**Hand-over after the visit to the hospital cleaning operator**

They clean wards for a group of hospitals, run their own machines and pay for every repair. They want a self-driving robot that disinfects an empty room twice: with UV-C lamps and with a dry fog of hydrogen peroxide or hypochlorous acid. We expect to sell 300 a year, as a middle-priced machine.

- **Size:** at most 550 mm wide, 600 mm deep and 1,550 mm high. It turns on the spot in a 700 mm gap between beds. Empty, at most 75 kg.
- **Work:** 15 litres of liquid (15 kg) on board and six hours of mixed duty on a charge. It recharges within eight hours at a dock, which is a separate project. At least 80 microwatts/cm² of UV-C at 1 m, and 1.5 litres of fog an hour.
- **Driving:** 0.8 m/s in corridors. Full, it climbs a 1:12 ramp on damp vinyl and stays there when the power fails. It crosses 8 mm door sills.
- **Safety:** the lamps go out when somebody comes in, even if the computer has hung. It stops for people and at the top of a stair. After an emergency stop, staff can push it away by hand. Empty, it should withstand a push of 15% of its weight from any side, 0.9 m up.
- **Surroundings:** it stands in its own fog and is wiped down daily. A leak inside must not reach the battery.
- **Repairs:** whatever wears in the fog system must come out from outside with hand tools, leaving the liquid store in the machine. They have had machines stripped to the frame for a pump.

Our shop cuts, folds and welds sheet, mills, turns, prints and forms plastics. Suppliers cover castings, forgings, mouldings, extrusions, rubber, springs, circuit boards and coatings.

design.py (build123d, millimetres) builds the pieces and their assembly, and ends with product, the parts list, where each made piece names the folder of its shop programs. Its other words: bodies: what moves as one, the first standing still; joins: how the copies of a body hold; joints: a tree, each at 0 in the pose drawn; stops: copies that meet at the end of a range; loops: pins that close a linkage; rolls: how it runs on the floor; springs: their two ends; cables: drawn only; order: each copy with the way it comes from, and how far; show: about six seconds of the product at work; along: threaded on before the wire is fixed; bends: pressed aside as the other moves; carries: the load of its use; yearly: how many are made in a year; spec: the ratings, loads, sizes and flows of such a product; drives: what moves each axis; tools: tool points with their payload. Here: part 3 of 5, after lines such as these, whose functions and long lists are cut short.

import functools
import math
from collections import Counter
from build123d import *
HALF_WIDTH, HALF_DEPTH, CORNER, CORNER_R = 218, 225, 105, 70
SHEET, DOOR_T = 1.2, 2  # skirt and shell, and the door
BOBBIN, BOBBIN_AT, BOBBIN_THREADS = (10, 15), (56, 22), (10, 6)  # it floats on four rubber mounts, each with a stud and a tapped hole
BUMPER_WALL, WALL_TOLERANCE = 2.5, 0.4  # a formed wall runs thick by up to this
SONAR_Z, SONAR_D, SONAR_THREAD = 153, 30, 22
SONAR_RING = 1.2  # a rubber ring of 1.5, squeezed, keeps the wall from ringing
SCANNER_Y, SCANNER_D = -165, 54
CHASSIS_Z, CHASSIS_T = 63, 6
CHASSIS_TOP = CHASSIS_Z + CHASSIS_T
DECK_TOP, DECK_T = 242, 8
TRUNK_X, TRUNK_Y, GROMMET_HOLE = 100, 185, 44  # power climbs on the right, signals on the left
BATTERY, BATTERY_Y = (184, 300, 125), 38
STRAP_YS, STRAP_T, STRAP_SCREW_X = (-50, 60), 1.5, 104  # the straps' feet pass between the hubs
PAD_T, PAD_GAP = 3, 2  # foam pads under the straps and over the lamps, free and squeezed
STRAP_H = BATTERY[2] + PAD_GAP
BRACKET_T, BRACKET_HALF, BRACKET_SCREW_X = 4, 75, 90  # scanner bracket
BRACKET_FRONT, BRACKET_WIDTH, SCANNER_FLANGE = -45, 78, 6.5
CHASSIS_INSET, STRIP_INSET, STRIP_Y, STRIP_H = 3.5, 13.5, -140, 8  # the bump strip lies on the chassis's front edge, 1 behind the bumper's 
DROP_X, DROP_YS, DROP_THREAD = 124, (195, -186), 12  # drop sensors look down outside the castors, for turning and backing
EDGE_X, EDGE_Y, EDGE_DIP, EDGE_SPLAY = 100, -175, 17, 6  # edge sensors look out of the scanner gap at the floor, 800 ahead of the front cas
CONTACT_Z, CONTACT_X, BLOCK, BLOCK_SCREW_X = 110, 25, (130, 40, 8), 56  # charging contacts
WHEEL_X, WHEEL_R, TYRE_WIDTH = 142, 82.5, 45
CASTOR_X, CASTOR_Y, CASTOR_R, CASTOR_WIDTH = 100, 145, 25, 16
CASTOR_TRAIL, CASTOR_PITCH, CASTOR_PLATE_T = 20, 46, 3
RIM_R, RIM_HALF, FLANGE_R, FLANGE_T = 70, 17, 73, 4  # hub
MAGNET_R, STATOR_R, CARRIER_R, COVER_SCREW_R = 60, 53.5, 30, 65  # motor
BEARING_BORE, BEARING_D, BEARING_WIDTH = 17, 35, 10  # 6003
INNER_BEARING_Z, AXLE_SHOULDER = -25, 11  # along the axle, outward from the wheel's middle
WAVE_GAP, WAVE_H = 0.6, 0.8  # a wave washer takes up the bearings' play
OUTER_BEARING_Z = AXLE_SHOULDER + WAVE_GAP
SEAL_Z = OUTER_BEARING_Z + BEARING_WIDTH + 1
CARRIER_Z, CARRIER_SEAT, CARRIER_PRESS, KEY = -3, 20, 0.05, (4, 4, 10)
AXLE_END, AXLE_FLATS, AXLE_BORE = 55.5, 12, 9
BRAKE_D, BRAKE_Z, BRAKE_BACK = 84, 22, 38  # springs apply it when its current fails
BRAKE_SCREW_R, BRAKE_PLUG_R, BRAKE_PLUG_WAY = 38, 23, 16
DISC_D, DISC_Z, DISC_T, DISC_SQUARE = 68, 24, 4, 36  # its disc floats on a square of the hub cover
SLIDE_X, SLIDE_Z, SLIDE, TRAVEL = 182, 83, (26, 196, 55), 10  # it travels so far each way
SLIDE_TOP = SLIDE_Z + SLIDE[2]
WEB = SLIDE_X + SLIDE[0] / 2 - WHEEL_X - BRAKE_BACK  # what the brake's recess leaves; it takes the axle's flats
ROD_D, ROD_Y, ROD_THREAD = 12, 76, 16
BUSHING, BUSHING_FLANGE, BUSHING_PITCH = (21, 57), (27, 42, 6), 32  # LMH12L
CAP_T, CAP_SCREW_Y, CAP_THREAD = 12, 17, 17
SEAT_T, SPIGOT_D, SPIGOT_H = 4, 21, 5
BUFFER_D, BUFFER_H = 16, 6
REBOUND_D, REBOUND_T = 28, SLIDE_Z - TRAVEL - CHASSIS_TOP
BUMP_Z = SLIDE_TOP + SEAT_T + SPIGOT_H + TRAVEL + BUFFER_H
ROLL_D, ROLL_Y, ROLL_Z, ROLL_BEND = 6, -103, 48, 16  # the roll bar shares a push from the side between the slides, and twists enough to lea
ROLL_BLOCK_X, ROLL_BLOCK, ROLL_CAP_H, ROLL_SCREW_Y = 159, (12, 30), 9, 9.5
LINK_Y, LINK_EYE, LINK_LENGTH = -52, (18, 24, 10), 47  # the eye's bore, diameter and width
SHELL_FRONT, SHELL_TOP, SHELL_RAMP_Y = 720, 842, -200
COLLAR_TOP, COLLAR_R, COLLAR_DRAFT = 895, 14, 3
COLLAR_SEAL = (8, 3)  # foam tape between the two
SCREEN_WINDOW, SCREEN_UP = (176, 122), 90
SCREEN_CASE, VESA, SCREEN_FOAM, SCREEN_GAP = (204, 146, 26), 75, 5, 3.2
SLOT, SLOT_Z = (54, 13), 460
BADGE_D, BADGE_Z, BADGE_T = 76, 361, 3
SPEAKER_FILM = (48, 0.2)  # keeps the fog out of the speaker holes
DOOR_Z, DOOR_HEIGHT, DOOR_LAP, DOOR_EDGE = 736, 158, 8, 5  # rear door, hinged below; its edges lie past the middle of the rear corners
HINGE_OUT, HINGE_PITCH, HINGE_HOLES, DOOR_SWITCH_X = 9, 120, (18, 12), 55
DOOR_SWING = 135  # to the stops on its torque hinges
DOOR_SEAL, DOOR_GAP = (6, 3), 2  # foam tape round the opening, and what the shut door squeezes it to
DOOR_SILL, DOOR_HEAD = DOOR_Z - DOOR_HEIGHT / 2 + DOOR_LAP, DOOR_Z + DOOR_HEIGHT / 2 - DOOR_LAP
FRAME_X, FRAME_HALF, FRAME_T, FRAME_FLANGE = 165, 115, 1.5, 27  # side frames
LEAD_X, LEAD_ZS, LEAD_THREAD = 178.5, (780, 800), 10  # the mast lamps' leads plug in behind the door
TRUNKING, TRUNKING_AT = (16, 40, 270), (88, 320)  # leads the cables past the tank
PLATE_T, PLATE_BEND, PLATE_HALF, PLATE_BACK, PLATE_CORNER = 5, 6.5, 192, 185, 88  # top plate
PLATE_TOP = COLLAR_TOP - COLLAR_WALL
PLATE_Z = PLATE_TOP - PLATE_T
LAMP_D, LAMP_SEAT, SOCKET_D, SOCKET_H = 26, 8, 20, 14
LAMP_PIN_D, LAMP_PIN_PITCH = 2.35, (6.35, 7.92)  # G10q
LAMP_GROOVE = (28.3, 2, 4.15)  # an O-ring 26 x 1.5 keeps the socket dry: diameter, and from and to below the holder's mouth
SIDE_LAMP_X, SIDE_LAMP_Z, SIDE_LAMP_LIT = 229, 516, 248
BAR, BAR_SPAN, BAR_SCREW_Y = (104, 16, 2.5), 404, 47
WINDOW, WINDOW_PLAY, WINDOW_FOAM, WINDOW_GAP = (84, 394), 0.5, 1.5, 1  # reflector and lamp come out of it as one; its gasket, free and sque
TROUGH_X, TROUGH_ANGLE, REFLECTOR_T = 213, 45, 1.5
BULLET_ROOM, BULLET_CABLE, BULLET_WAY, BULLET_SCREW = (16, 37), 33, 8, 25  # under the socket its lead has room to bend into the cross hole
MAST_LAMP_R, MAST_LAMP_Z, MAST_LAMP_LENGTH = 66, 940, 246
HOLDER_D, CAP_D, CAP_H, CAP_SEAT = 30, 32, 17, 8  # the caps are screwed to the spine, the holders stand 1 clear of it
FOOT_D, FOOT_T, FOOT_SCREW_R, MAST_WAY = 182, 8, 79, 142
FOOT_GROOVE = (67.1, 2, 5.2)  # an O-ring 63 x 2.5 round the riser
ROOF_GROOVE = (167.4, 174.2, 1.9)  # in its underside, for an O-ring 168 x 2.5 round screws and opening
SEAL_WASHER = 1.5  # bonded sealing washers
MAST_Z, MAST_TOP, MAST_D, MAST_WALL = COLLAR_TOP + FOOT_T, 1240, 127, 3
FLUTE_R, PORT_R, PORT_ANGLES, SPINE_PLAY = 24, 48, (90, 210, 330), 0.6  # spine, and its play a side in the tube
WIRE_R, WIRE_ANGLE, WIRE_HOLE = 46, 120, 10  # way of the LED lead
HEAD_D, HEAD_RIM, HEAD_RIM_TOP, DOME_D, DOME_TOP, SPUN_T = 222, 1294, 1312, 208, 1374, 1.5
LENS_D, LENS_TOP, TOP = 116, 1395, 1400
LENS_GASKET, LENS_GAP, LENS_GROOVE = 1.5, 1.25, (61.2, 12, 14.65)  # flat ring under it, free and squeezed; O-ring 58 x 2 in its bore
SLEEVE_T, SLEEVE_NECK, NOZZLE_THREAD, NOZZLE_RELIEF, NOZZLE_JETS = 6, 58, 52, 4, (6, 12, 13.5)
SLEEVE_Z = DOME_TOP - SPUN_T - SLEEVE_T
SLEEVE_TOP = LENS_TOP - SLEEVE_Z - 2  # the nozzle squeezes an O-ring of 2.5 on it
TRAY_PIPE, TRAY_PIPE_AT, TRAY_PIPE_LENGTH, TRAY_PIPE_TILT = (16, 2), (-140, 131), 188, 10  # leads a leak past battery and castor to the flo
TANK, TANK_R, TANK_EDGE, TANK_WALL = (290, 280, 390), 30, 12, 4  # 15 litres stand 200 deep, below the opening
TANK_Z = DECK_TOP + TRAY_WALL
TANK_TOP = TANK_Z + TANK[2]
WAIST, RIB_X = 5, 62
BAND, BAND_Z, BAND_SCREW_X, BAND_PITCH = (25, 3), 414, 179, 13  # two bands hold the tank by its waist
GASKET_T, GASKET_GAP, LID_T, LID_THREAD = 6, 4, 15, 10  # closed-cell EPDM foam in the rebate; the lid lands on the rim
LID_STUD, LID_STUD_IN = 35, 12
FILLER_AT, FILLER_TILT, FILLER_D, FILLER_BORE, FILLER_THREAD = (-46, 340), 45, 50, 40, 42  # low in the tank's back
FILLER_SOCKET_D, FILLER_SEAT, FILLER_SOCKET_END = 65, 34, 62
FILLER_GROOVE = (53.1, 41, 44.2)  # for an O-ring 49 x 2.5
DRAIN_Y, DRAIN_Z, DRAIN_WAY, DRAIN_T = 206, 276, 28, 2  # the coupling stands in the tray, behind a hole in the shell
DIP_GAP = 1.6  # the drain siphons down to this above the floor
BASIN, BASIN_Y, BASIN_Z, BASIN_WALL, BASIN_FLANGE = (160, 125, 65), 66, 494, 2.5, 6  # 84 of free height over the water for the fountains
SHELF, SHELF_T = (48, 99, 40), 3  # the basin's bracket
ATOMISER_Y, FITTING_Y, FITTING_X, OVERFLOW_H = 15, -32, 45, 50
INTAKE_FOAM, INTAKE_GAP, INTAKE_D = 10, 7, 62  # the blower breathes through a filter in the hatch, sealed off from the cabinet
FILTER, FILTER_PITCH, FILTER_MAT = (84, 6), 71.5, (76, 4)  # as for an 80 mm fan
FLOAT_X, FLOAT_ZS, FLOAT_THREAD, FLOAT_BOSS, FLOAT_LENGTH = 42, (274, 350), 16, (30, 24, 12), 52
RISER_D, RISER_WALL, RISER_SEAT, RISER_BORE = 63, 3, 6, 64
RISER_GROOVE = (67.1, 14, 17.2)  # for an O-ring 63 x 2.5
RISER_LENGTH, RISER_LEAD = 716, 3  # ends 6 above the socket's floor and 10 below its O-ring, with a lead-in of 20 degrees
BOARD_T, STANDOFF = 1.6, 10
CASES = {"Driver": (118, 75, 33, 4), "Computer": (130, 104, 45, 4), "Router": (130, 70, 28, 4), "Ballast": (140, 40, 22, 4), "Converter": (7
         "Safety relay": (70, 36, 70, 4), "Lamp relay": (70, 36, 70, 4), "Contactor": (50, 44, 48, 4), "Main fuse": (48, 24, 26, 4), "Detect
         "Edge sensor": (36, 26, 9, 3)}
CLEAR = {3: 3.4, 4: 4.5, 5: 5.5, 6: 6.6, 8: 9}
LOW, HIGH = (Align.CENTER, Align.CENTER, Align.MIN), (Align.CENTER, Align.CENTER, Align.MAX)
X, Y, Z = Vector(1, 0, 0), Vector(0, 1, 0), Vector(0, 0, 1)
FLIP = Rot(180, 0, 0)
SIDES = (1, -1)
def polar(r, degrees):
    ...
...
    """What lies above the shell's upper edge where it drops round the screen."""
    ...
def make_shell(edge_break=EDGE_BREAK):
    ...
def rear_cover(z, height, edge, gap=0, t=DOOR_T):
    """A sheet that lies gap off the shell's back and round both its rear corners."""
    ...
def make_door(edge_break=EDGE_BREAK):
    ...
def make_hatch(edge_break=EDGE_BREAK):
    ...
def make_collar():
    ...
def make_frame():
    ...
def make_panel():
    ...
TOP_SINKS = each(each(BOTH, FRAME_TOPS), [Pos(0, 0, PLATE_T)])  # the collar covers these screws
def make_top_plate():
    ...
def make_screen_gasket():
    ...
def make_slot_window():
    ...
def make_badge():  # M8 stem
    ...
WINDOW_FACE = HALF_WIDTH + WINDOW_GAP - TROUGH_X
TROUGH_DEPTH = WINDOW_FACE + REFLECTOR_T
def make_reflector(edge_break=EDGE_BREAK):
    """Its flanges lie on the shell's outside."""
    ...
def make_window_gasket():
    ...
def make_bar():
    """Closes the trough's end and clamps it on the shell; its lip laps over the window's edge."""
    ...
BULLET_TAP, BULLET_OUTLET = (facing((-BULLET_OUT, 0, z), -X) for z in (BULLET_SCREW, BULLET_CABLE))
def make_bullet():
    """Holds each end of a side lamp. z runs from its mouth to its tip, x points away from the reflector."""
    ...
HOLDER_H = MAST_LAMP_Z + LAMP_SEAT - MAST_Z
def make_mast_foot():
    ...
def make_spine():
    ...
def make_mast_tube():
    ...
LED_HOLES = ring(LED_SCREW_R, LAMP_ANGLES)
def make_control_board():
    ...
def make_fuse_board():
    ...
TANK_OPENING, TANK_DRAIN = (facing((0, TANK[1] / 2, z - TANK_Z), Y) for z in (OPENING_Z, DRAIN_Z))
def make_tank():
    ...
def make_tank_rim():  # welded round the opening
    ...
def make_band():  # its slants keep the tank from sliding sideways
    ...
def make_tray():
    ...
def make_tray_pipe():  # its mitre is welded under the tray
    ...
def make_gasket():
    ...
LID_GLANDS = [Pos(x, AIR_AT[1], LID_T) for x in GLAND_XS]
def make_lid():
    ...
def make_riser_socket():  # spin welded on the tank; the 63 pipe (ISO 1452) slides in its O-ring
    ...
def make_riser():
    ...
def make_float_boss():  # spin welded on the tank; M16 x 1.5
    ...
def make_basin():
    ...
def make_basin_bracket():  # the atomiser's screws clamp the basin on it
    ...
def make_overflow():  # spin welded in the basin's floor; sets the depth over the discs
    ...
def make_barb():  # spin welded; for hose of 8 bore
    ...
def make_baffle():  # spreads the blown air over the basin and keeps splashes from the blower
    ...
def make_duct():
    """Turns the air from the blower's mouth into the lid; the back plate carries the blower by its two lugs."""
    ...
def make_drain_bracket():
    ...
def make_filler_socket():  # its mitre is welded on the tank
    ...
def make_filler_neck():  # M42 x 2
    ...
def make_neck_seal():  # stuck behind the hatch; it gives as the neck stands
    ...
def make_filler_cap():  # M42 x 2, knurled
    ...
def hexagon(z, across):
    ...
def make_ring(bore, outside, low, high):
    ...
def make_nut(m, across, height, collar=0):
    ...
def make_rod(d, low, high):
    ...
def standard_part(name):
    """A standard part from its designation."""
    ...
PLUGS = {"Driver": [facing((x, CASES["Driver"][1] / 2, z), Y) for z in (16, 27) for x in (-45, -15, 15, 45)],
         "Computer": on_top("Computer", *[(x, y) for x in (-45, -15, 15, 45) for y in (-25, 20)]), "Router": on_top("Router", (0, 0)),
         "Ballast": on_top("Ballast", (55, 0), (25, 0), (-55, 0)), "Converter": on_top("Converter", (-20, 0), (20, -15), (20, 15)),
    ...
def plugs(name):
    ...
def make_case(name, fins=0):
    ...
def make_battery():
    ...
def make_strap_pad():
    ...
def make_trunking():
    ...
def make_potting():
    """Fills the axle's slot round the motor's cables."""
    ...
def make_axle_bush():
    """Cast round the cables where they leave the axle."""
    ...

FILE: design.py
def make_bump_strip():
    with BuildPart() as strip:
        extrude(NOSE * plan(CHASSIS_TOP, CHASSIS_INSET + 0.2), -STRIP_H)
        extrude(NOSE * plan(CHASSIS_TOP, STRIP_INSET), -STRIP_H, mode=Mode.SUBTRACT)
        split(bisect_by=Plane((0, STRIP_Y, 0), z_dir=-Y))
        with Locations(PLUGS["Bump strip"][0] * Pos(-2, 0, 0)):
            Box(16, 10, 6, align=HIGH)
        plugs("Bump strip")
    return strip.part


def make_drop_sensor():
    with BuildPart() as sensor:
        revolve(half_section((0, -7), (4, -7), (4, -9), (DROP_THREAD / 2, -9), (DROP_THREAD / 2, 0), (10, 0), (10, 14), (0, 14)), Axis.Z)
        plugs("Drop sensor")
    return sensor.part


def make_edge_sensor():
    _, width, height, _ = CASES["Edge sensor"]
    with BuildPart() as sensor:
        add(make_case("Edge sensor"))
        through([facing((s * 6, width / 2, height / 2), (0, *polar(1, EDGE_DIP))) for s in SIDES], 6, 2)  # sender and receiver
    return sensor.part


def make_bobbin():
    (d, h), (stud, hole) = BOBBIN, BOBBIN_THREADS
    with BuildPart() as bobbin:
        revolve(half_section((0, -stud), (2, -stud), (2, 0), (d / 2, 0), (d / 2, h), (2, h), (2, h - hole), (0, h - hole)), Axis.Z)
    return bobbin.part


def make_door_seal():
    width, t = DOOR_SEAL
    margin = (DOOR_LAP - width) / 2
    with BuildPart() as seal:
        add(rear_cover(DOOR_Z, DOOR_HEIGHT - 2 * margin, margin - DOOR_EDGE, t=t))
        extrude(door_zone(DOOR_LAP - DOOR_EDGE - margin, DOOR_SILL - margin), DOOR_HEAD - DOOR_SILL + 2 * margin, mode=Mode.SUBTRACT)
    return seal.part


def make_drain_plug():
    """Closes the shell's hole in front of the drain coupling."""
    r = DRAIN_WAY / 2
    with BuildPart() as stopper:
        revolve(half_section((0, 2), (r + 3, 2), (r + 3, 0), (r, 0), (r, -SHEET), (r + 1.5, -SHEET), (r, -SHEET - 2), (r - 3, -SHEET - 2), (r - 3, 0), (0, 0)), Axis.Z)
    return stopper.part


def make_collar_seal():
    """Foam tape inside the shell's upper edge."""
    width, t = COLLAR_SEAL
    with BuildPart() as seal:
        for drop, mode in ((0, Mode.ADD), (width, Mode.SUBTRACT)):
            with BuildPart(mode=mode):
                extrude(plan(SHELL_TOP - drop, SHEET - drop), SHELL_FRONT - SHELL_TOP - width)
                add(Pos(0, 0, -drop) * shell_drop(), mode=Mode.SUBTRACT)
        extrude(plan(0, SHEET + t), COLLAR_TOP, mode=Mode.SUBTRACT)
    return seal.part


def make_lead_bush():
    """Keeps a side lamp's lead off the edges of holder and reflector."""
    r = BULLET_WAY / 2 + 0.15
    with BuildPart() as bush:
        revolve(half_section((2, 1.5), (r + 2, 1.5), (r + 2, 0), (r, 0), (r, -4), (r - 0.5, -4.5), (2, -4.5)), Axis.Z)
    return bush.part


def make_lead_socket():
    with BuildPart() as socket:
        revolve(half_section((0, -6), (3.3, -6), (3.3, -12), (LEAD_THREAD / 2, -12), (LEAD_THREAD / 2, 0), (7, 0), (7, 2), (5, 2), (5, 8), (3.3, 8), (3.3, 2), (0, 2)), Axis.Z)
    return socket.part


def make_air_filter():
    side, t = FILTER
    with BuildPart() as guard:
        extrude(rounded(0, side, side, 6), t)
        Cylinder(FILTER_MAT[0] / 2, FILTER_MAT[1], align=LOW, mode=Mode.SUBTRACT)
        with BuildSketch():
            with GridLocations(0, 7, 1, 10):
                Rectangle(side, 5)
            Circle(FILTER_MAT[0] / 2 - 2, mode=Mode.INTERSECT)
        extrude(amount=t, mode=Mode.SUBTRACT)
        through(FILTER_HOLES, CLEAR[4], t)
    return guard.part


def make_castor_plate():
    with BuildPart() as plate:
        extrude(rounded(CHASSIS_Z, 60, 60, 6), -CASTOR_PLATE_T)
        revolve(half_section((0, CHASSIS_Z - 2), (20, CHASSIS_Z - 2), (20, 55), (6, 55), (6, 51.9), (9, 51.9), (9, 51), (0, 51)), Axis.Z)
        through(grid(CASTOR_PITCH / 2, CASTOR_PITCH / 2, CHASSIS_Z), CLEAR[6])
    return plate.part


def make_castor_fork():
    with BuildPart() as fork:
        add(make_ring(12.1, 42, 52, 55))
        for s in SIDES:
            extrude(outline(Plane.YZ.offset(s * (CASTOR_WIDTH / 2 + 1.5)), (-17, 53), (17, 53), (CASTOR_TRAIL + 11, CASTOR_R - 8, 7), (CASTOR_TRAIL - 6, CASTOR_R - 8, 7)), 1, both=True)
        with Locations(facing((0, CASTOR_TRAIL, CASTOR_R), X)):
            Cylinder(3, CASTOR_WIDTH + 9)
    return fork.part


def make_castor_wheel():
    half = CASTOR_WIDTH / 2
    with BuildPart() as wheel:
        revolve(half_section((3.05, -half), (CASTOR_R, -half, 6.5), (CASTOR_R, half, 6.5), (3.05, half)), Axis.Z)
    return wheel.part


def make_tyre():
    half, bore = TYRE_WIDTH / 2, RIM_R + 0.03
    side = [(bore, RIM_HALF), (FLANGE_R + 0.5, RIM_HALF), (FLANGE_R + 0.5, half), (WHEEL_R, half - 1, 4)]
    with BuildPart() as tyre:
        revolve(half_section(*side, *[(c[0], -c[1], *c[2:]) for c in side[::-1]]), Axis.Z)
    return tyre.part


def make_stator():
    """27 wound teeth."""
    with BuildPart() as stator:
        Cylinder(STATOR_R, 20)
        with PolarLocations(STATOR_R, 27):
            Box(9, 2.5, 20, mode=Mode.SUBTRACT)
        add(make_ring(2 * CARRIER_R + 8, 2 * STATOR_R - 9.5, -13.5, 13.5))
        Hole(CARRIER_R)
    return stator.part


def make_magnet_ring():
    """30 magnets in a steel ring."""
    with BuildPart() as magnets:
        add(make_ring(2 * STATOR_R + 1, 2 * MAGNET_R, -12, 12))
        with PolarLocations(STATOR_R, 30):
            Box(6, 1.2, 24, mode=Mode.SUBTRACT)
    return magnets.part


def make_sensor_board():
    with BuildPart() as board:
        add(make_ring(25, 50, CARRIER_Z, CARRIER_Z + BOARD_T))
        with Locations((20.5, 0, CARRIER_Z)):  # plug of the motor's cables
            Box(7, 12, 8, align=LOW)
        with Locations((-20, 0, CARRIER_Z)):  # read head and Hall sensors
            Box(6, 10, OUTER_BEARING_Z - CARRIER_Z - 2.3, align=LOW)
        through(SENSOR_HOLES, 3.2)
    return board.part


def make_lip_seal():
    with BuildPart() as seal:
        revolve(half_section((15, 0), (15, 5), (10, 5), (8.5, 1.5), (8.5, 0.8), (10.5, 0.8), (11.5, 3.5), (13.5, 3.5), (13.5, 0)), Axis.Z)
    return seal.part


def make_key():
    with BuildPart() as key:
        with BuildSketch():
            SlotOverall(KEY[2], KEY[0], rotation=90)
        extrude(amount=KEY[1])
    return key.part

def make_brake():
    """Magnet, springs and armature in one; three pillars carry the plate that the disc is pressed against."""
    with BuildPart() as brake:
        add(make_ring(26, BRAKE_D, DISC_Z + DISC_T + 0.1, BRAKE_BACK))
        add(make_ring(48, BRAKE_D, BRAKE_Z, DISC_Z - 0.1))
        with Locations(*ring(BRAKE_SCREW_R, (0, 120, 240), BRAKE_Z)):
            Cylinder(3, BRAKE_BACK - BRAKE_Z, align=LOW)
        tapped(each(BRAKE_HOLES, [Pos(0, 0, BRAKE_BACK)]), 4, 7)
        plugs("Brake")
    return brake.part


def make_brake_disc():
    with BuildPart() as disc:
        add(make_rod(DISC_D, DISC_Z, DISC_Z + DISC_T))
        extrude(rounded(DISC_Z, DISC_SQUARE + 0.1, DISC_SQUARE + 0.1, 4), DISC_T, mode=Mode.SUBTRACT)
    return disc.part


def make_bushing():
    (d, length), (width, across, t) = BUSHING, BUSHING_FLANGE
    with BuildPart() as bushing:
        revolve(half_section((0, t), (across / 2, t), (across / 2, 0), (d / 2, 0), (d / 2, t - length + 0.5), (d / 2 - 0.5, t - length), (0, t - length)), Axis.Z)
        Box(width, 2 * across, 2 * length, mode=Mode.INTERSECT)
        Hole(ROD_D / 2 + 0.02)
        through(BUSHING_HOLES, CLEAR[4], t)
    return bushing.part


LINK_AXIS = facing((0, 0, 0), Y)


def make_link_eye():
    bore, d, width = LINK_EYE
    with BuildPart() as eye:
        Cylinder(4, LINK_LENGTH, align=LOW)
        with Locations(LINK_AXIS):
            Cylinder(d / 2, width)
        through([LINK_AXIS], bore, width)
    return eye.part


def make_buffer():
    with BuildPart() as buffer:
        revolve(half_section((0, -5), (2.5, -5), (2.5, 0), (BUFFER_D / 2, 0), (BUFFER_D / 2, BUFFER_H, 5), (0, BUFFER_H)), Axis.Z)
    return buffer.part


def make_grommet(grip, hole=GROMMET_HOLE, lip=3):
    r = hole / 2
    with BuildPart() as grommet:
        revolve(half_section((r - lip, 2, 1), (r + lip, 2), (r + lip, 0), (r, 0), (r, -grip), (r + lip / 2, -grip), (r, -grip - 2), (r - lip, -grip - 2, 1)), Axis.Z)
    return grommet.part


def make_scanner():
    r = SCANNER_D / 2
    with BuildPart() as scanner:
        revolve(half_section((0, -11), (r, -11), (r, 20), (r - 6, 21), (r - 6, 33), (r - 3, 34), (r - 3, 38, 2), (0, 38)), Axis.Z)
        extrude(rounded(0, 62, 58, 5), SCANNER_FLANGE)
        through(SCANNER_HOLES, CLEAR[3], SCANNER_FLANGE)
        plugs("Scanner")
    return scanner.part


def make_sonar():
    r = SONAR_THREAD / 2
    with BuildPart() as sonar:
        revolve(half_section((0, -18), (r, -18), (r, 0), (SONAR_D / 2, 0), (SONAR_D / 2 - 1, 1.5), (r, 1.5), (8, -2), (0, -2)), Axis.Z)
        plugs("Sonar")
    return sonar.part


def make_charge_socket():
    with BuildPart() as socket:
        revolve(half_section((0, -14), (8, -14), (8, 0), (11, 0), (11, 2), (8, 2), (8, 5), (6.5, 5), (6.5, -4), (0, -4)), Axis.Z)
        plugs("Charge socket")
    return socket.part


def make_drain_coupling():
    with BuildPart() as coupling:
        revolve(half_section((2.75, -28), (3.8, -28), (4.8, -22), (4, -22), (4, -14), (8, -14), (8, 0), (12, 0), (12, 8), (6, 8), (6, -6), (2.75, -6)), Axis.Z)
    return coupling.part


def make_camera():
    with BuildPart() as camera:
        extrude(rounded(0, 88, 16, 4), 2)
        extrude(rounded(0, 68, 28, 5), 24)
        extrude(rounded(0, SLOT[0] + 8.4, SLOT[1] + 8.4, 3), 1.6, mode=Mode.SUBTRACT)
        through([Pos(x, 0, 0) for x in (-18, 0, 18)], 9, 4)
        through(CAMERA_EARS, CLEAR[3])
        plugs("Camera")
    return camera.part


def make_speaker():
    with BuildPart() as speaker:
        extrude(rounded(0, 78, 12, 5), 2)
        revolve(half_section((0, 0), (27, 0), (27, 3), (15, 11), (15, 20), (0, 20)), Axis.Z)
        Cone(25, 6, 8, align=LOW, mode=Mode.SUBTRACT)
        through(SPEAKER_EARS, CLEAR[3])
        plugs("Speaker")
    return speaker.part


KNUCKLE = facing((0, 0, HINGE_OUT), Y, X)


def make_hinge_leaf():
    with BuildPart() as leaf:
        with Locations((15.4, 0, 0)):
            Box(21.2, 40, 3, align=LOW)
        with Locations(*[KNUCKLE * Pos(0, 0, s * 15.1) for s in SIDES]):
            Cylinder(4.5, 9.8)
            with Locations((3.5, 4, 0)):
                Box(5, 5, 9.8)
        with Locations(KNUCKLE):
            Cylinder(2, 40)
        face = [polar(s, 180 - DOOR_SWING) for s in (7.5, 13)]  # the flap's stop
        (x0, z0), (x1, z1) = ((x + polar(2, 270 - DOOR_SWING)[0], HINGE_OUT + z + polar(2, 270 - DOOR_SWING)[1]) for x, z in face)
        extrude(outline(Plane.XZ, (7, 2), (7, z0 + x0 - 7), (x0, z0), (x1, z1), (13, z1 + x1 - 13), (13, 2)), 6, both=True)
        through(HINGE_SHELL_HOLES, CLEAR[4])
    return leaf.part


def make_hinge_flap():
    with BuildPart() as flap:
        with Locations((-15.4, 0, DOOR_GAP + DOOR_T)):
            Box(21.2, 40, 3, align=LOW)
        with Locations(KNUCKLE):
            Cylinder(4.5, 20)
            with Locations((-3.5, 2, 0)):
                Box(5, 3, 20)
        through([KNUCKLE], 4.08, 10)
        through(HINGE_DOOR_HOLES, CLEAR[4], HINGE_OUT)
    return flap.part


def make_lock_barrel():
    with BuildPart() as barrel:
        Cylinder(9.5, 12, align=HIGH)
        Box(19, 16, 24, mode=Mode.INTERSECT)
        Cone(11.5, 10, 3, align=LOW)
        with Locations((-3.5, 7, -12), (7, -3.5, -12)):  # stops of the quarter turn
            Box(2, 2, 2, align=HIGH)
        Hole(6.05)
    return barrel.part


def make_lock_core():
    with BuildPart() as core:
        revolve(half_section((0, -12.1), (6, -12.1), (6, 3.1), (7.5, 3.1), (7.5, 4), (0, 4)), Axis.Z)
        Box(7, 7, 15, align=HIGH)
        with Locations((0, 0, 4)):
            Box(2, 8, 8, align=HIGH, mode=Mode.SUBTRACT)
    return core.part


def make_lock_cam():
    """Its tip and sides are bevelled, so that it draws the door on to its seal."""
    grip, ramp = DOOR_T + DOOR_GAP + SHEET, 1.5
    with BuildPart() as cam:
        add(make_rod(12, -14.1, -12.1))
        extrude(outline(Plane.XZ, (0, -14.1), (-17, -14.1), (-17, -grip - 2), (-33, -grip - 2), (-33, -grip - ramp), (-29, -grip), (-15, -grip), (-15, -12.1), (0, -12.1)), 6, both=True)
        for s in SIDES:
            extrude(outline(Plane.YZ, (s * 2, -grip), (s * 6, -grip), (s * 6, -grip - ramp)), 33, dir=-X, mode=Mode.SUBTRACT)
        Box(7, 7, 15, align=HIGH, mode=Mode.SUBTRACT)
    return cam.part


def make_screen_case():
    with BuildPart() as case:
        extrude(rounded(0, *SCREEN_CASE[:2], 6), -SCREEN_CASE[2])
        extrude(rounded(0, SCREEN_WINDOW[0] + 4, SCREEN_WINDOW[1] + 4, 2), -2, mode=Mode.SUBTRACT)
        tapped(each(grid(VESA / 2, VESA / 2, -SCREEN_CASE[2]), [FLIP]), 4, 9)
        plugs("Screen case")
    return case.part


def make_screen_glass():
    with BuildPart() as glass:
        extrude(rounded(0, SCREEN_WINDOW[0] + 4, SCREEN_WINDOW[1] + 4, 2), -2)
    return glass.part


def make_stop_button():
    with BuildPart() as button:
        revolve(half_section((0, -14), (11, -14), (11, 0), (15, 0), (15, 8), (9, 8), (9, 14), (20, 14), (20, 22, 5), (0, 24)), Axis.Z)
    return button.part


def make_key_switch():
    with BuildPart() as switch:
        revolve(half_section((0, -14), (11, -14), (11, 0), (14.5, 0), (14.5, 4), (11, 7), (0, 7)), Axis.Z)
        with Locations((0, 0, 7)):
            Box(2, 9, 10, align=HIGH, mode=Mode.SUBTRACT)
    return switch.part


def make_contact_block():
    with BuildPart() as block:
        extrude(rounded(0, 30, 40, 3), -32)
        Hole(11, 10)
        plugs("Contact block")
    return block.part


LAMP_PINS = grid(LAMP_PIN_PITCH[0] / 2, LAMP_PIN_PITCH[1] / 2)


def make_lamp(length):
    with BuildPart() as lamp:
        revolve(half_section((0, 0), (LAMP_D / 2, 0), (LAMP_D / 2, length, 1), (0, length)), Axis.Z)
        with Locations(*LAMP_PINS):
            Cylinder(LAMP_PIN_D / 2, 7, align=HIGH)
    return lamp.part


def make_lamp_socket():
    with BuildPart() as socket:
        Cylinder(SOCKET_D / 2, SOCKET_H, align=HIGH)
        through(LAMP_PINS, LAMP_PIN_D, 8)
    return socket.part


def make_spacer(length, stud):
    with BuildPart() as spacer:
        extrude(hexagon(0, 8), length)
        tapped([Pos(0, 0, length)], 5, 12)
        Cylinder(2.5, stud, align=HIGH)
    return spacer.part


def make_atomiser():
    with BuildPart() as atomiser:
        extrude(rounded(0, 124, 62, 6), 26)
        through([Pos(x, y, 26) for x in (-30, 6, 42) for y in (-15, 15)], 20, 4)  # ceramic discs in their sealing rings
        tapped([Pos(hole.position.X, 0, 0) * FLIP for hole in ATOMISER_HOLES], 4, 9)
        plugs("Atomiser")
    return atomiser.part


def make_valve():
    with BuildPart() as valve:
        extrude(rounded(0, 30, 26, 4), -34)
        Cylinder(5, 7, align=LOW)
        Hole(2.5)
        plugs("Valve")
    return valve.part


PUMP_INLET = facing((0, -17, -20), -Y)


def make_pump():
    with BuildPart() as pump:
        extrude(rounded(0, 44, 34, 5), -30)
        Cylinder(5, 7, align=LOW)
        with Locations(PUMP_INLET):
            Cylinder(4.4, 16, align=LOW)  # for hose of 8 bore
        through([PUMP_INLET], 5.5, 20)
        through([Pos(0, 0, 0)], 5.5, 22)
        plugs("Pump")
    return pump.part


HOSE_BORE, HOSE_D, HOSE_GRIP = 8, 12, 16
TANK_FLOOR = TANK_Z + TANK_WALL
DRAIN_HOSE_Y, DRAIN_HOSE_LENGTH = TANK[1] / 2 + 21 - HOSE_GRIP, DRAIN_Y - TANK[1] / 2 - 20
FEED_HOSE, DIP_ELBOW = (PUMP * PUMP_INLET).position - Y * 2, Vector(0, TANK[1] / 2 - TANK_WALL - 1, DRAIN_Z)


def hanging_hose(start, straight, radius, end):
    """Runs forward from start, and bends down to the height end."""
    with BuildPart() as hose:
        with BuildLine(Plane.YZ):
            FilletPolyline((start.Y, start.Z), (start.Y - straight - radius, start.Z), (start.Y - straight - radius, end), radius=radius)
        with BuildSketch(Plane(facing(start, Y))):
            Circle(HOSE_D / 2)
            Circle(HOSE_BORE / 2, mode=Mode.SUBTRACT)
        sweep()
    return hose.part


def make_feed_hose():
    return hanging_hose(FEED_HOSE, 18, 30, TANK_FLOOR + 6)


def make_dip_elbow():
    return hanging_hose(DIP_ELBOW, 15, 14, TANK_FLOOR + DIP_GAP)


def make_hose_clamp():
    with BuildPart() as clamp:
        add(make_ring(HOSE_D - 0.6, HOSE_D + 0.6, -2.5, 2.5))
        with Locations((HOSE_D / 2, 0, 0)):
            Box(2.5, 4, 5, align=(Align.MIN, Align.CENTER, Align.CENTER))
    return clamp.part


def make_blower():
    centre = BLOWER_EYE
    with BuildPart() as blower:
        with Locations(centre):
            Cylinder(46, 33)
        Box(58, 50, 33, align=(Align.CENTER, Align.MIN, Align.CENTER))
        with BuildSketch():
            for ear in BLOWER_EARS:
                SlotCenterPoint((ear.position + centre.position) / 2, ear.position, 11)
        extrude(amount=BLOWER_HALF, both=True)
        with Locations(centre):
            Cylinder(43, 29, mode=Mode.SUBTRACT)
            Cylinder(29, 17, align=LOW, mode=Mode.SUBTRACT)
        Box(54, 46, 29, align=(Align.CENTER, Align.MIN, Align.CENTER), mode=Mode.SUBTRACT)
        with Locations(centre * Pos(0, 0, -14.5)):  # motor and impeller
            Cylinder(17, 22, align=LOW)
            Cylinder(38, 2, align=LOW)
            with PolarLocations(33.5, 18):
                Box(7, 1, 26, align=LOW)
        through(BLOWER_EARS, CLEAR[4], 17)
        plugs("Blower")
    return blower.part


def make_float():
    r = FLOAT_THREAD / 2
    with BuildPart() as switch:
        revolve(half_section((0, 0), (r, 0), (r, -12), (4, -12), (4, -22), (6.5, -22, 2), (6.5, -FLOAT_LENGTH, 3), (0, -FLOAT_LENGTH)), Axis.Z)
        extrude(hexagon(0, 22), 7)
        plugs("Float")
    return switch.part


# ---------------------------------------------------------------- where every copy sits
def up(places, z):
    return each(places, [Pos(0, 0, z)])


def behind(places, grip):
    """On the far side of a wall, facing away from it."""
    return each(places, [Pos(0, 0, -grip) * FLIP])


def level(places, z):
    return [Pos(at.position.X, at.position.Y, z) for at in places]


HOME = [Location()]
TANK_AT, MAST, SLEEVE, LENS = Pos(0, 0, TANK_Z), Pos(0, 0, MAST_Z), Pos(0, 0, SLEEVE_Z), Pos(0, 0, DOME_TOP + LENS_GAP)
SCANNER = Pos(0, SCANNER_Y, CHASSIS_TOP + BRACKET_H + BRACKET_T)
SIDE_LAMPS = each(TROUGHS, [BULLETS[0] * Pos(0, 0, LAMP_SEAT) * FLIP])
CONTACTS = each([CHARGE_BLOCK], [Pos(s * CONTACT_X, 0, 0) for s in SIDES])
LEAD_SOCKETS = LEAD_SEATS[:3]
SEAL_DEPTH = sum(LAMP_GROOVE[1:]) / 2

AT = {"Chassis": HOME, "Post": up(POSTS, CHASSIS_TOP), "Deck": HOME, "Bumper": HOME, "Skirt": HOME,
      "Castor plate": CASTORS, "Castor fork": CASTORS, "Castor wheel": each(CASTORS, [facing((0, CASTOR_TRAIL, CASTOR_R), X)]),
      "Axle": WHEELS, "Axle bush": up(WHEELS, AXLE_END), "Potting": WHEELS, "Wave washer": up(WHEELS, AXLE_SHOULDER + WAVE_GAP / 2), "Key": each(WHEELS, [facing((2.5 - CARRIER_SEAT / 2, 0, KEY_Z), -X)]), "Stator carrier": WHEELS, "Stator": WHEELS, "Sensor board": WHEELS,
      "Hub": WHEELS, "Magnet ring": WHEELS, "Tyre": WHEELS, "Hub cover": WHEELS, "Encoder ring": up(WHEELS, OUTER_BEARING_Z), "Lip seal": up(WHEELS, SEAL_Z),
      "Bearing inner ring": each(WHEELS, [Pos(0, 0, INNER_BEARING_Z), Pos(0, 0, OUTER_BEARING_Z)]), "Bearing outer ring": each(WHEELS, [Pos(0, 0, INNER_BEARING_Z), Pos(0, 0, OUTER_BEARING_Z)]),
      "Brake": WHEELS, "Brake disc": WHEELS, "Slide": SLIDES, "Guide rod": up(RODS, CHASSIS_TOP), "Linear bushing": up(RODS, SLIDE_TOP), "Axle cap": up(each(SLIDES, [WEB_MIDDLE]), WHEEL_R - AXLE_FLATS / 2 - CAP_T),
      "Spring seat": up(SLIDES, SLIDE_TOP), "Spring": up(SLIDES, SLIDE_TOP + SEAT_T), "Spring post": up(SLIDES, BUMP_Z), "Rebound ring": up(RODS, CHASSIS_TOP), "Bump buffer": behind(SLIDES, -BUMP_Z),
      "Roll bar": [Pos(0, ROLL_Y, ROLL_Z)], "Roll bar block": ROLL_BLOCKS, "Roll bar cap": behind(ROLL_BLOCKS, 0), "Link eye": LINKS, "Link bush": each(LINKS, [LINK_AXIS]),
      "Battery": [Pos(0, BATTERY_Y, CHASSIS_TOP)], "Battery strap": [Pos(0, y, CHASSIS_TOP) for y in STRAP_YS], "Strap pad": [Pos(0, y, CHASSIS_TOP + STRAP_H - PAD_GAP / 2) for y in STRAP_YS],
      "Main fuse": [MAIN_FUSE], "Driver": DRIVERS, "Deck grommet": TRUNKS, "Bump strip": HOME, "Drop sensor": DROPS, "Edge sensor": EDGES, "Bumper mount": each([SCANNER], grid(*BOBBIN_AT)),
      "Scanner bracket": [Pos(0, SCANNER_Y, CHASSIS_TOP)], "Scanner": [SCANNER], "Sonar": up(SONARS, SONAR_RING), "Sonar ring": up(SONARS, SONAR_RING - 1.35), "Sonar nut": behind(SONARS[:3], BUMPER_WALL + WALL_TOLERANCE) + behind(SONARS[3:], SHEET),
      "Charge block": [CHARGE_BLOCK], "Charge contact": up(CONTACTS, BLOCK[2]), "Charge socket": [CHARGE_SOCKET], "Panel nut": behind([CHARGE_SOCKET], SHEET) + behind([DRAIN], DRAIN_T),
      "Drip tray": [Pos(0, 0, DECK_TOP)], "Tray pipe": [TRAY_DRAIN * FLIP * Rot(0, 0, 90) * Rot(-TRAY_PIPE_TILT, 0, 0)], "Tank": [TANK_AT], "Tank rim": [LID], "Barb": [TANK_AT * TANK_DRAIN], "Dip elbow": HOME,
      "Riser socket": [Pos(0, 0, TANK_TOP)], "Float boss": FLOATS, "Float": up(FLOATS, FLOAT_BOSS[2]),
      "Tank band": BOTH, "Band pad": each(BOTH, [facing((0, TANK[1] / 2 - WAIST + PAD_GAP / 2, BAND_Z), Y)]),
      "Lid gasket": up([LID], -(GASKET_T + GASKET_GAP) / 2), "Lid": [LID], "Basin bracket": [SHELF_AT], "Basin": [BASIN_AT], "Overflow pipe": up([OVERFLOW], BASIN_WALL),
      "Atomiser": [BASIN_AT * Pos(0, ATOMISER_Y, BASIN_WALL)], "Valve": [VALVE], "Pump": [PUMP], "Valve nut": up([VALVE, PUMP], BASIN_WALL),
      "Baffle": [LID * AIR], "Air duct": [BLOWER], "Blower": [BLOWER], "Intake seal": up([INTAKE], -INTAKE_GAP / 2), "Hatch": HOME, "Drain plug": [REAR * Pos(0, DRAIN_Z, 0)], "Filter mat": up([INTAKE], DOOR_T), "Air filter": up([INTAKE], DOOR_T),
      "Filler socket": [NECK], "Filler neck": [NECK], "Neck seal": [neck_at(HALF_DEPTH - 1) * Pos(0, 0, -1)], "Cap gasket": up([FILLER], -0.15), "Filler cap": up([FILLER], 1.7),
      "Drain bracket": [DRAIN_BRACKET], "Sealing washer": up(each([DRAIN_BRACKET], DRAIN_HOLES), DRAIN_T), "Drain coupling": [DRAIN], "Feed hose": HOME, "Drain hose": [facing((0, DRAIN_HOSE_Y, DRAIN_Z), Y)],
      "Hose clamp": [facing(FEED_HOSE - Y * 6, -Y), facing(DIP_ELBOW - Y * 6, Y), *[facing((0, DRAIN_HOSE_Y + v, DRAIN_Z), Y) for v in (5, DRAIN_HOSE_LENGTH - 4)]], "Riser": [SLEEVE * Pos(0, 0, -4 - RISER_LENGTH)],
      "Lead socket": LEAD_SOCKETS, "Lead nut": behind(LEAD_SOCKETS, FRAME_T),
      "Side frame": BOTH, "Trunking": [Pos(s * (FRAME_X - TRUNKING[0] / 2), *TRUNKING_AT) for s in SIDES], "Grommet": each(BOTH, FRAME_WAYS) + PANEL_WAYS, "Ballast": BALLAST_SEATS + each(BOTH[1:], BALLAST_SEATS[:2]),
      "Computer": [BOTH[1] * COMPUTER_SEATS[0]], "Router": COMPUTER_SEATS[1:], "Electrical panel": HOME, **{name: [seat] for name, seat in ON_PANEL.items()},
      "Control board": up([CONTROL_SEAT], STANDOFF - FRAME_T), "Fuse board": up([FUSE_BOARD_SEAT], STANDOFF - FRAME_T),
      "Shell": HOME, "Collar seal": HOME, "Badge": [FRONT * Pos(0, BADGE_Z, 0)], "Slot window": [CAMERA], "Camera": [CAMERA], "Speaker film": SPEAKERS, "Speaker": SPEAKERS, "Door switch": [DOOR_SWITCH],
      "Window gasket": up(TROUGHS, WINDOW_FACE - WINDOW_GAP), "Reflector": TROUGHS, "End bar": each(TROUGHS, BARS), "Side lamp holder": each(TROUGHS, BULLETS), "Side lamp": SIDE_LAMPS,
      "Lead bush": up(each(TROUGHS, [BULLETS[0] * BULLET_OUTLET]), REFLECTOR_T), "Lamp socket": SIDE_LAMPS + up(MAST_LAMPS, MAST_LAMP_Z),
      "Lamp pad": up(up(each(TROUGHS, BULLETS[1:]), LAMP_SEAT) + up(MAST_LAMPS, CAP_Z + CAP_SEAT), -PAD_GAP / 2),
      "Door": HOME, "Door seal": HOME, "Hinge leaf": HINGES, "Hinge flap": HINGES, "Lock barrel": [LOCK], "Lock core": [LOCK], "Lock cam": [LOCK], "Lock nut": behind([LOCK], DOOR_T),
      "Top plate": HOME, "Screen case": [SCREEN], "Screen glass": [SCREEN], "Screen gasket": up([SCREEN], (SCREEN_GAP - SCREEN_FOAM) / 2), "Detector": DETECTORS, "Collar": HOME,
      "Stop button": up(SWITCHES[:1], SONAR_RING), "Key switch": up(SWITCHES[1:], SONAR_RING), "Switch ring": up(SWITCHES, SONAR_RING - 1.35), "Contact block": level(SWITCHES, PLATE_TOP),
      "Foot washer": up(FOOT_HOLES, MAST_Z), "Spine washer": behind(ring(PORT_R, PORT_ANGLES, COLLAR_TOP), 0),
      "Mast foot": [Pos(0, 0, COLLAR_TOP)], "Foot grommet": up([WIRE_WAY], MAST_Z), "Spine": [MAST], "Mast tube": [MAST], "Mast lamp holder": up(MAST_LAMPS, MAST_Z), "Mast lamp": up(MAST_LAMPS, MAST_LAMP_Z), "Lamp cap": up(MAST_LAMPS, CAP_Z),
      "Head bowl": [Pos(0, 0, MAST_TOP)], "Head grommet": up([WIRE_WAY], MAST_TOP + SPUN_T), "Head spacer": ring(PORT_R, PORT_ANGLES, MAST_TOP + SPUN_T), "Outlet sleeve": [SLEEVE], "Head dome": [Pos(0, 0, DOME_TOP) * FLIP],
      "Ring board": [Pos(0, 0, DOME_TOP + 0.5)], "Lens gasket": up([LENS], -LENS_GAP / 2), "Lens": [LENS], "Nozzle": [Pos(0, 0, LENS_TOP)]}


def ear_tops(*names):
    return [at * ear for name in names for at in AT[name] for ear in ears(name)]


FRAME_UNITS = ear_tops("Ballast", "Computer", "Router")
PANEL_ENDS = PANEL_HOLES[:2] + each(BOTH[1:], PANEL_HOLES[2:])

# Standard parts by their use: designation and places. Each comes in along its own z. Screws in the drives and castors are set with threadlocker
STANDARD = {
    "Post screw": ("ISO7380 M8x20", behind(POSTS, -CHASSIS_Z)),
    "Castor washer": ("ISO7089 M6", behind(CASTOR_HOLES, CASTOR_PLATE_T - CHASSIS_Z)),
    "Castor screw": ("ISO7380 M6x10", behind(CASTOR_HOLES, CASTOR_PLATE_T + 1.6 - CHASSIS_Z)),
    "Sensor screw": ("ISO4762 M3x8", up(each(WHEELS, SENSOR_HOLES), BOARD_T)),
    "Hub screw": ("ISO7380 M4x12", each(WHEELS, ring(COVER_SCREW_R, range(0, 360, 60), RIM_HALF + FLANGE_T))),
    "Brake screw": ("ISO7380 M4x20", up(each(WHEELS, BRAKE_HOLES), BRAKE_BACK + WEB)),
    "Axle screw": ("ISO4762 M6x30", behind(each(AT["Axle cap"], CAP_HOLES), 0)),
    "Seat screw": ("ISO10642 M5x16", up(AT["Spring seat"], SEAT_T + SPIGOT_H)),
    "Bushing screw": ("ISO4762 M4x12", up(each(AT["Linear bushing"], BUSHING_HOLES), BUSHING_FLANGE[2])),
    "Rod screw": ("ISO10642 M6x20", CHASSIS_SINKS + DECK_SINKS[6][2:]),
    "Link nut": ("ISO4035 M8", behind(LINKS, ROLL_Z - SLIDE_Z)),
    "Roll bar screw": ("ISO7380 M4x30", behind(each(ROLL_BLOCKS, ROLL_HOLES), ROLL_CAP_H)),
    "Strap nut": ("CLINCH M5", up(each(AT["Battery strap"], STRAP_HOLES), STRAP_T)),
    "Strap screw": ("ISO7380 M5x10", behind(each(AT["Battery strap"], STRAP_HOLES), CHASSIS_T)),
    "Fuse screw": ("ISO4762 M4x6", ear_tops("Main fuse")),
    "Scanner screw": ("ISO4762 M3x10", up(each([SCANNER], SCANNER_HOLES), SCANNER_FLANGE)),
    "Bracket screw": ("ISO7380 M4x10", behind(each(AT["Scanner bracket"], BRACKET_HOLES), CHASSIS_T)),
    "Bumper screw": ("ISO7380 M4x8", BUMPER_HOLES),
    "Driver screw": ("ISO4762 M4x8", ear_tops("Driver")),
    "Spring post screw": ("ISO10642 M6x20", DECK_SINKS[6][:2]),
    "Edge sensor screw": ("ISO4762 M3x8", ear_tops("Edge sensor")),
    "Deck screw": ("ISO10642 M8x30", DECK_SINKS[8]),
    "Skirt screw": ("ISO7380 M4x6", behind(SKIRT_HOLES, SHEET)),
    "Block nut": ("CLINCH M4", behind(each([CHARGE_BLOCK], BLOCK_HOLES), SHEET)),
    "Block screw": ("ISO7380 M4x12", up(each([CHARGE_BLOCK], BLOCK_HOLES), BLOCK[2])),
    "Contact washer": ("ISO7089 M6", behind(CONTACTS, 0)),
    "Contact nut": ("ISO10511 M6", behind(CONTACTS, 1.6)),
    "Drain screw": ("ISO4762 M4x14", up(AT["Sealing washer"], SEAL_WASHER)),
    "Band nut": ("CLINCH M5", behind(each(BOTH, BAND_HOLES), FRAME_T)),
    "Band screw": ("ISO7380 M5x10", up(each(BOTH, BAND_HOLES), BAND[1])),
    "Lid stud": (f"ROD M5x{LID_STUD}", up(each([LID], LID_STUDS), LID_STUD - LID_STUD_IN)),
    "Lid washer": ("ISO7089 M5", up(each([LID], LID_STUDS), LID_T)),
    "Lid nut": ("ISO4032 M5", up(each([LID], LID_STUDS), LID_T + 1)),
    "Gland": ("GLAND M12", each([LID], LID_GLANDS)),
    "Baffle screw": ("ISO4762 M4x10", behind(each(AT["Baffle"], BAFFLE_HOLES), 1.5)),

    "Basin screw": ("ISO4762 M4x12", up(each([SHELF_AT], SHELF_HOLES), SHELF_T)),
    "Atomiser screw": ("ISO4762 M4x12", behind(each([BASIN_AT], ATOMISER_HOLES), SHELF_T)),
    "Duct screw": ("ISO4762 M4x12", up(each([BLOWER], DUCT_HOLES), 4)),
    "Blower screw": ("ISO4762 M4x45", up(each([BLOWER], BLOWER_EARS), BLOWER_HALF)),
    "Blower nut": ("ISO10511 M4", behind(each([BLOWER], BLOWER_EARS), BLOWER_HALF + 5)),
    "Hatch nut": ("CLINCH M4", behind(HATCH_HOLES, SHEET)),
    "Hatch screw": ("ISO7380 M4x8", up(HATCH_HOLES, DOOR_T)),
    "Filter nut": ("CLINCH M4", behind(each([INTAKE], FILTER_HOLES), 0)),
    "Filter screw": ("ISO7380 M4x12", up(each([INTAKE], FILTER_HOLES), DOOR_T + FILTER[1])),
    "Filler seal": ("ORING 49x2.5", up([NECK], sum(FILLER_GROOVE[1:]) / 2)),
    "Neck screw": ("ISO4762 M5x10", up([NECK * NECK_SCREW], FILLER_SOCKET_D / 2)),
    "Roof seal": ("ORING 168x2.5", [Pos(0, 0, COLLAR_TOP + ROOF_GROOVE[2] / 2)]),
    "Riser seal": ("ORING 63x2.5", [Pos(0, 0, TANK_TOP + RISER_SEAT + sum(RISER_GROOVE[1:]) / 2)]),
    "Foot seal": ("ORING 63x2.5", [Pos(0, 0, COLLAR_TOP + sum(FOOT_GROOVE[1:]) / 2)]),
    "Lamp seal": ("ORING 26x1.5", up(AT["Side lamp holder"], SEAL_DEPTH) + up(AT["Mast lamp holder"], HOLDER_H - SEAL_DEPTH)),
    "Lens seal": ("ORING 58x2", up([LENS], sum(LENS_GROOVE[1:]) / 2)),
    "Nozzle seal": ("ORING 52x2.5", up([SLEEVE], SLEEVE_TOP + 1)),
    "Frame washer": ("ISO7089 M6", up(each(BOTH, FRAME_FEET), FRAME_T)),
    "Frame screw": ("ISO4762 M6x10", up(each(BOTH, FRAME_FEET), FRAME_T + 1.6)),
    "Frame nut": ("CLINCH M5", behind(each(BOTH, FRAME_TOPS), FRAME_T)),
    "Unit nut": ("CLINCH M4", behind(FRAME_UNITS, 2 + FRAME_T)),
    "Unit screw": ("ISO4762 M4x6", FRAME_UNITS),
    "Relay nut": ("CLINCH M4", behind(ear_tops(*ON_PANEL), 2 + FRAME_T)),
    "Relay screw": ("ISO4762 M4x6", ear_tops(*ON_PANEL)),
    "Standoff": (f"STANDOFF M3x{STANDOFF}", up(BOARD_SEATS, -FRAME_T)),
    "Board screw": ("ISO4762 M3x8", up(BOARD_SEATS, STANDOFF - FRAME_T + BOARD_T)),
    "Panel end nut": ("CLINCH M4", behind(PANEL_ENDS, 2 * FRAME_T)),
    "Panel screw": ("ISO4762 M4x6", PANEL_ENDS),
    "Shell nut": ("CLINCH M4", up(TAB_HOLES, SHEET)),
    "Shell screw": ("ISO10642 M4x12", DECK_SINKS[4]),
    "Stud": ("STUD M3x8", up(STUD_TOPS, -2 - SHEET)),
    "Stud nut": ("ISO4032 M3", STUD_TOPS),
    "Badge nut": ("ISO4032 M8", behind(AT["Badge"], SHEET)),
    "Bar nut": ("CLINCH M3", behind(WINDOW_HOLES, SHEET)),
    "Bar screw": ("ISO10642 M3x10", up(each(AT["End bar"], BAR_HOLES), TROUGH_DEPTH + BAR[2])),
    "Holder screw": ("ISO7380 M4x8", up(each(AT["Side lamp holder"], [BULLET_TAP]), REFLECTOR_T)),
    "Leaf nut": ("CLINCH M4", behind(each(HINGES, HINGE_SHELL_HOLES), SHEET)),
    "Leaf screw": ("ISO7380 M4x8", up(each(HINGES, HINGE_SHELL_HOLES), 3)),
    "Flap nut": ("CLINCH M4", behind(each(HINGES, HINGE_DOOR_HOLES), -DOOR_GAP)),
    "Flap screw": ("ISO7380 M4x8", up(each(HINGES, HINGE_DOOR_HOLES), DOOR_GAP + DOOR_T + 3)),
    "Door magnet": ("MAGNET 10x3", behind([REAR * Pos(-DOOR_SWITCH_X, DOOR_HEAD - 8, 0)], -DOOR_GAP)),
    "Screen screw": ("ISO4762 M4x12", behind(each([SCREEN_BACK], grid(VESA / 2, VESA / 2)), PLATE_T)),
    "Detector screw": ("ISO4762 M3x8", ear_tops("Detector")),
    "Top screw": ("ISO10642 M5x12", TOP_SINKS),
    "Foot nut": ("CLINCH M5", behind(FOOT_HOLES, -PLATE_Z)),
    "Foot screw": ("ISO7380 M5x20", up(AT["Foot washer"], SEAL_WASHER)),
    "Spine screw": ("ISO4762 M5x20", up(AT["Spine washer"], SEAL_WASHER)),
    "Lamp cap screw": ("ISO4762 M3x30", each(AT["Lamp cap"], [facing((8, 0, CAP_SCREW_Z), X)])),
    "Sleeve screw": ("ISO10642 M5x16", ring(PORT_R, PORT_ANGLES, SLEEVE_Z + SLEEVE_T)),
    "Ring washer": ("NYLON M3", up(LED_HOLES, DOME_TOP)),
    "Ring screw": ("ISO7380 M3x10", up(LED_HOLES, DOME_TOP + 0.5 + BOARD_T)),
}
AT |= {name: places for name, (_, places) in STANDARD.items()}


def fitted(name, piece=None):
    """Every copy of a piece, in its place."""
    piece = piece or standard_part(STANDARD[name][0])
    return [at * piece for at in AT[name]]


if __name__ == "__main__":
    assembly = Compound(children=[
        *fitted("Chassis", make_chassis()),  # Chassis
        *fitted("Post", make_post()),  # Post
        *fitted("Deck", make_deck()),  # Deck
        *fitted("Bumper", make_bumper()),  # Bumper
        *fitted("Skirt", make_skirt()),  # Skirt
        *fitted("Castor plate", make_castor_plate()),  # Castor plate
        *fitted("Castor fork", make_castor_fork()),  # Castor fork
        *fitted("Castor wheel", make_castor_wheel()),  # Castor wheel
        *fitted("Axle", make_axle()),  # Axle
        *fitted("Key", make_key()),  # Key
        *fitted("Stator carrier", make_carrier()),  # Stator carrier
        *fitted("Stator", make_stator()),  # Stator
        *fitted("Sensor board", make_sensor_board()),  # Sensor board
        *fitted("Hub", make_hub()),  # Hub
        *fitted("Magnet ring", make_magnet_ring()),  # Magnet ring
        *fitted("Tyre", make_tyre()),  # Tyre
        *fitted("Hub cover", make_hub_cover()),  # Hub cover
        *fitted("Encoder ring", make_ring(37, 44, -1.5, 0)),  # Encoder ring
        *fitted("Lip seal", make_lip_seal()),  # Lip seal
        *fitted("Bearing inner ring", make_ring(BEARING_BORE, 22.8, 0, BEARING_WIDTH)),  # Bearing inner ring
        *fitted("Bearing outer ring", make_ring(23.2, BEARING_D, 0, BEARING_WIDTH)),  # Bearing outer ring
        *fitted("Wave washer", make_ring(BEARING_BORE + 0.2, 22, -WAVE_H / 2, WAVE_H / 2)),  # Wave washer
        *fitted("Brake", make_brake()),  # Brake
        *fitted("Brake disc", make_brake_disc()),  # Brake disc
        *fitted("Slide", make_slide()),  # Slide
        *fitted("Guide rod", make_guide_rod()),  # Guide rod
        *fitted("Linear bushing", make_bushing()),  # Linear bushing
        *fitted("Axle cap", make_axle_cap()),  # Axle cap
        *fitted("Spring seat", make_spring_seat()),  # Spring seat
        *fitted("Spring", make_spring()),  # Spring
        *fitted("Spring post", make_spring_post()),  # Spring post
        *fitted("Bump buffer", make_buffer()),  # Bump buffer
        *fitted("Rebound ring", make_ring(ROD_D - 0.5, REBOUND_D, 0, REBOUND_T)),  # Rebound ring
        *fitted("Roll bar", make_roll_bar()),  # Roll bar
        *fitted("Roll bar block", make_roll_block()),  # Roll bar block
        *fitted("Roll bar cap", make_roll_cap()),  # Roll bar cap
        *fitted("Link eye", make_link_eye()),  # Link eye
        *fitted("Link bush", make_ring(ROLL_D, LINK_EYE[0], -LINK_EYE[2] / 2, LINK_EYE[2] / 2)),  # Link bush
        *fitted("Battery", make_battery()),  # Battery
        *fitted("Battery strap", make_strap()),  # Battery strap
        *fitted("Main fuse", make_case("Main fuse")),  # Main fuse
        *fitted("Driver", make_case("Driver", fins=4)),  # Driver
        *fitted("Deck grommet", make_grommet(DECK_T)),  # Deck grommet
        *fitted("Bump strip", make_bump_strip()),  # Bump strip
        *fitted("Drop sensor", make_drop_sensor()),  # Drop sensor
        *fitted("Edge sensor", make_edge_sensor()),  # Edge sensor
        *fitted("Bumper mount", make_bobbin()),  # Bumper mount
        *fitted("Scanner bracket", make_scanner_bracket()),  # Scanner bracket
        *fitted("Scanner", make_scanner()),  # Scanner
        *fitted("Sonar", make_sonar()),  # Sonar
        *fitted("Sonar ring", make_ring(SONAR_THREAD, SONAR_D - 1, 0, 1.5)),  # Sonar ring
        *fitted("Sonar nut", make_nut(SONAR_THREAD, 27, 5)),  # Sonar nut
        *fitted("Charge block", make_charge_block()),  # Charge block
        *fitted("Charge contact", make_contact()),  # Charge contact
        *fitted("Charge socket", make_charge_socket()),  # Charge socket
        *fitted("Panel nut", make_nut(16, 20, 4)),  # Panel nut
        *fitted("Drain bracket", make_drain_bracket()),  # Drain bracket
        *fitted("Sealing washer", make_ring(4, 9, 0, SEAL_WASHER)),  # Sealing washer
        *fitted("Drip tray", make_tray()),  # Drip tray
        *fitted("Tray pipe", make_tray_pipe()),  # Tray pipe
        *fitted("Tank", make_tank()),  # Tank
        *fitted("Tank rim", make_tank_rim()),  # Tank rim
        *fitted("Float boss", make_float_boss()),  # Float boss
        *fitted("Tank band", make_band()),  # Tank band
        *fitted("Band pad", make_strap_pad()),  # Band pad
        *fitted("Barb", make_barb()),  # Barb
        *fitted("Dip elbow", make_dip_elbow()),  # Dip elbow
        *fitted("Lid gasket", make_gasket()),  # Lid gasket
        *fitted("Lid", make_lid()),  # Lid
        *fitted("Riser socket", make_riser_socket()),  # Riser socket
        *fitted("Basin", make_basin()),  # Basin
        *fitted("Basin bracket", make_basin_bracket()),  # Basin bracket
        *fitted("Overflow pipe", make_overflow()),  # Overflow pipe
        *fitted("Atomiser", make_atomiser()),  # Atomiser
        *fitted("Valve", make_valve()),  # Valve
        *fitted("Valve nut", make_nut(10, 14, 3)),  # Valve nut
        *fitted("Baffle", make_baffle()),  # Baffle
        *fitted("Pump", make_pump()),  # Pump
        *fitted("Float", make_float()),  # Float
        *fitted("Air duct", make_duct()),  # Air duct
        *fitted("Blower", make_blower()),  # Blower
        *fitted("Intake seal", make_ring(INTAKE_D + 2, INTAKE_D + 20, -INTAKE_FOAM / 2, INTAKE_FOAM / 2)),  # Intake seal
        *fitted("Hatch", make_hatch()),  # Hatch
        *fitted("Filter mat", make_rod(FILTER_MAT[0], 0, FILTER_MAT[1])),  # Filter mat
        *fitted("Air filter", make_air_filter()),  # Air filter
        *fitted("Filler socket", make_filler_socket()),  # Filler socket
        *fitted("Filler neck", make_filler_neck()),  # Filler neck
        *fitted("Neck seal", make_neck_seal()),  # Neck seal
        *fitted("Cap gasket", make_ring(FILLER_THREAD, 54, 0, 2)),  # Cap gasket
        *fitted("Filler cap", make_filler_cap()),  # Filler cap
        *fitted("Drain coupling", make_drain_coupling()),  # Drain coupling
        *fitted("Feed hose", make_feed_hose()),  # Feed hose
        *fitted("Drain hose", make_ring(HOSE_BORE, HOSE_D, 0, DRAIN_HOSE_LENGTH)),  # Drain hose
        *fitted("Hose clamp", make_hose_clamp()),  # Hose clamp
        *fitted("Riser", make_riser()),  # Riser
        *fitted("Side frame", make_frame()),  # Side frame
        *fitted("Grommet", make_grommet(FRAME_T)),  # Grommet
        *fitted("Ballast", make_case("Ballast")),  # Ballast
        *fitted("Lead socket", make_lead_socket()),  # Lead socket
        *fitted("Lead nut", make_nut(LEAD_THREAD, 13, 3)),  # Lead nut
        *fitted("Computer", make_case("Computer", fins=7)),  # Computer
        *fitted("Router", make_case("Router")),  # Router
        *fitted("Electrical panel", make_panel()),  # Electrical panel
        *fitted("Safety relay", make_case("Safety relay")),  # Safety relay
        *fitted("Lamp relay", make_case("Lamp relay")),  # Lamp relay
        *fitted("Converter", make_case("Converter", fins=4)),  # Converter
        *fitted("Contactor", make_case("Contactor")),  # Contactor
        *fitted("Control board", make_control_board()),  # Control board
        *fitted("Fuse board", make_fuse_board()),  # Fuse board
        *fitted("Shell", make_shell()),  # Shell
        *fitted("Collar seal", make_collar_seal()),  # Collar seal
        *fitted("Badge", make_badge()),  # Badge
        *fitted("Slot window", make_slot_window()),  # Slot window
        *fitted("Camera", make_camera()),  # Camera
        *fitted("Speaker", make_speaker()),  # Speaker
        *fitted("Door switch", make_case("Door switch")),  # Door switch
        *fitted("Window gasket", make_window_gasket()),  # Window gasket
        *fitted("Reflector", make_reflector()),  # Reflector
        *fitted("End bar", make_bar()),  # End bar
        *fitted("Side lamp holder", make_bullet()),  # Side lamp holder
        *fitted("Side lamp", make_lamp(SIDE_LAMP_LIT + 2 * LAMP_SEAT - PAD_GAP)),  # Side lamp
        *fitted("Lamp socket", make_lamp_socket()),  # Lamp socket
        *fitted("Lead bush", make_lead_bush()),  # Lead bush
        *fitted("Door", make_door()),  # Door
        *fitted("Door seal", make_door_seal()),  # Door seal
        *fitted("Drain plug", make_drain_plug()),  # Drain plug
        *fitted("Speaker film", make_rod(SPEAKER_FILM[0], 0, SPEAKER_FILM[1])),  # Speaker film
        *fitted("Hinge leaf", make_hinge_leaf()),  # Hinge leaf
        *fitted("Hinge flap", make_hinge_flap()),  # Hinge flap
        *fitted("Lock barrel", make_lock_barrel()),  # Lock barrel
        *fitted("Lock core", make_lock_core()),  # Lock core
        *fitted("Lock cam", make_lock_cam()),  # Lock cam
        *fitted("Lock nut", make_nut(19, 22, 4)),  # Lock nut
        *fitted("Top plate", make_top_plate()),  # Top plate
        *fitted("Screen case", make_screen_case()),  # Screen case
        *fitted("Screen glass", make_screen_glass()),  # Screen glass
        *fitted("Screen gasket", make_screen_gasket()),  # Screen gasket
        *fitted("Detector", make_case("Detector")),  # Detector
        *fitted("Collar", make_collar()),  # Collar
        *fitted("Strap pad", make_strap_pad()),  # Strap pad
        *fitted("Lamp pad", make_ring(SOCKET_D, LAMP_D, -PAD_T / 2, PAD_T / 2)),  # Lamp pad
        *fitted("Trunking", make_trunking()),  # Trunking
        *fitted("Potting", make_potting()),  # Potting
        *fitted("Axle bush", make_axle_bush()),  # Axle bush
        *fitted("Head grommet", make_grommet(SPUN_T, WIRE_HOLE, 2)),  # Head grommet
        *fitted("Stop button", make_stop_button()),  # Stop button
        *fitted("Key switch", make_key_switch()),  # Key switch
        *fitted("Switch ring", make_ring(SONAR_THREAD, SONAR_D - 1, 0, 1.5)),  # Switch ring
        *fitted("Contact block", make_contact_block()),  # Contact block
        *fitted("Mast foot", make_mast_foot()),  # Mast foot
        *fitted("Foot washer", make_ring(5, 10, 0, SEAL_WASHER)),  # Foot washer
        *fitted("Spine washer", make_ring(5, 10, 0, SEAL_WASHER)),  # Spine washer
        *fitted("Foot grommet", make_grommet(FOOT_T, WIRE_HOLE, 3)),  # Foot grommet
        *fitted("Spine", make_spine()),  # Spine
        *fitted("Mast tube", make_mast_tube()),  # Mast tube
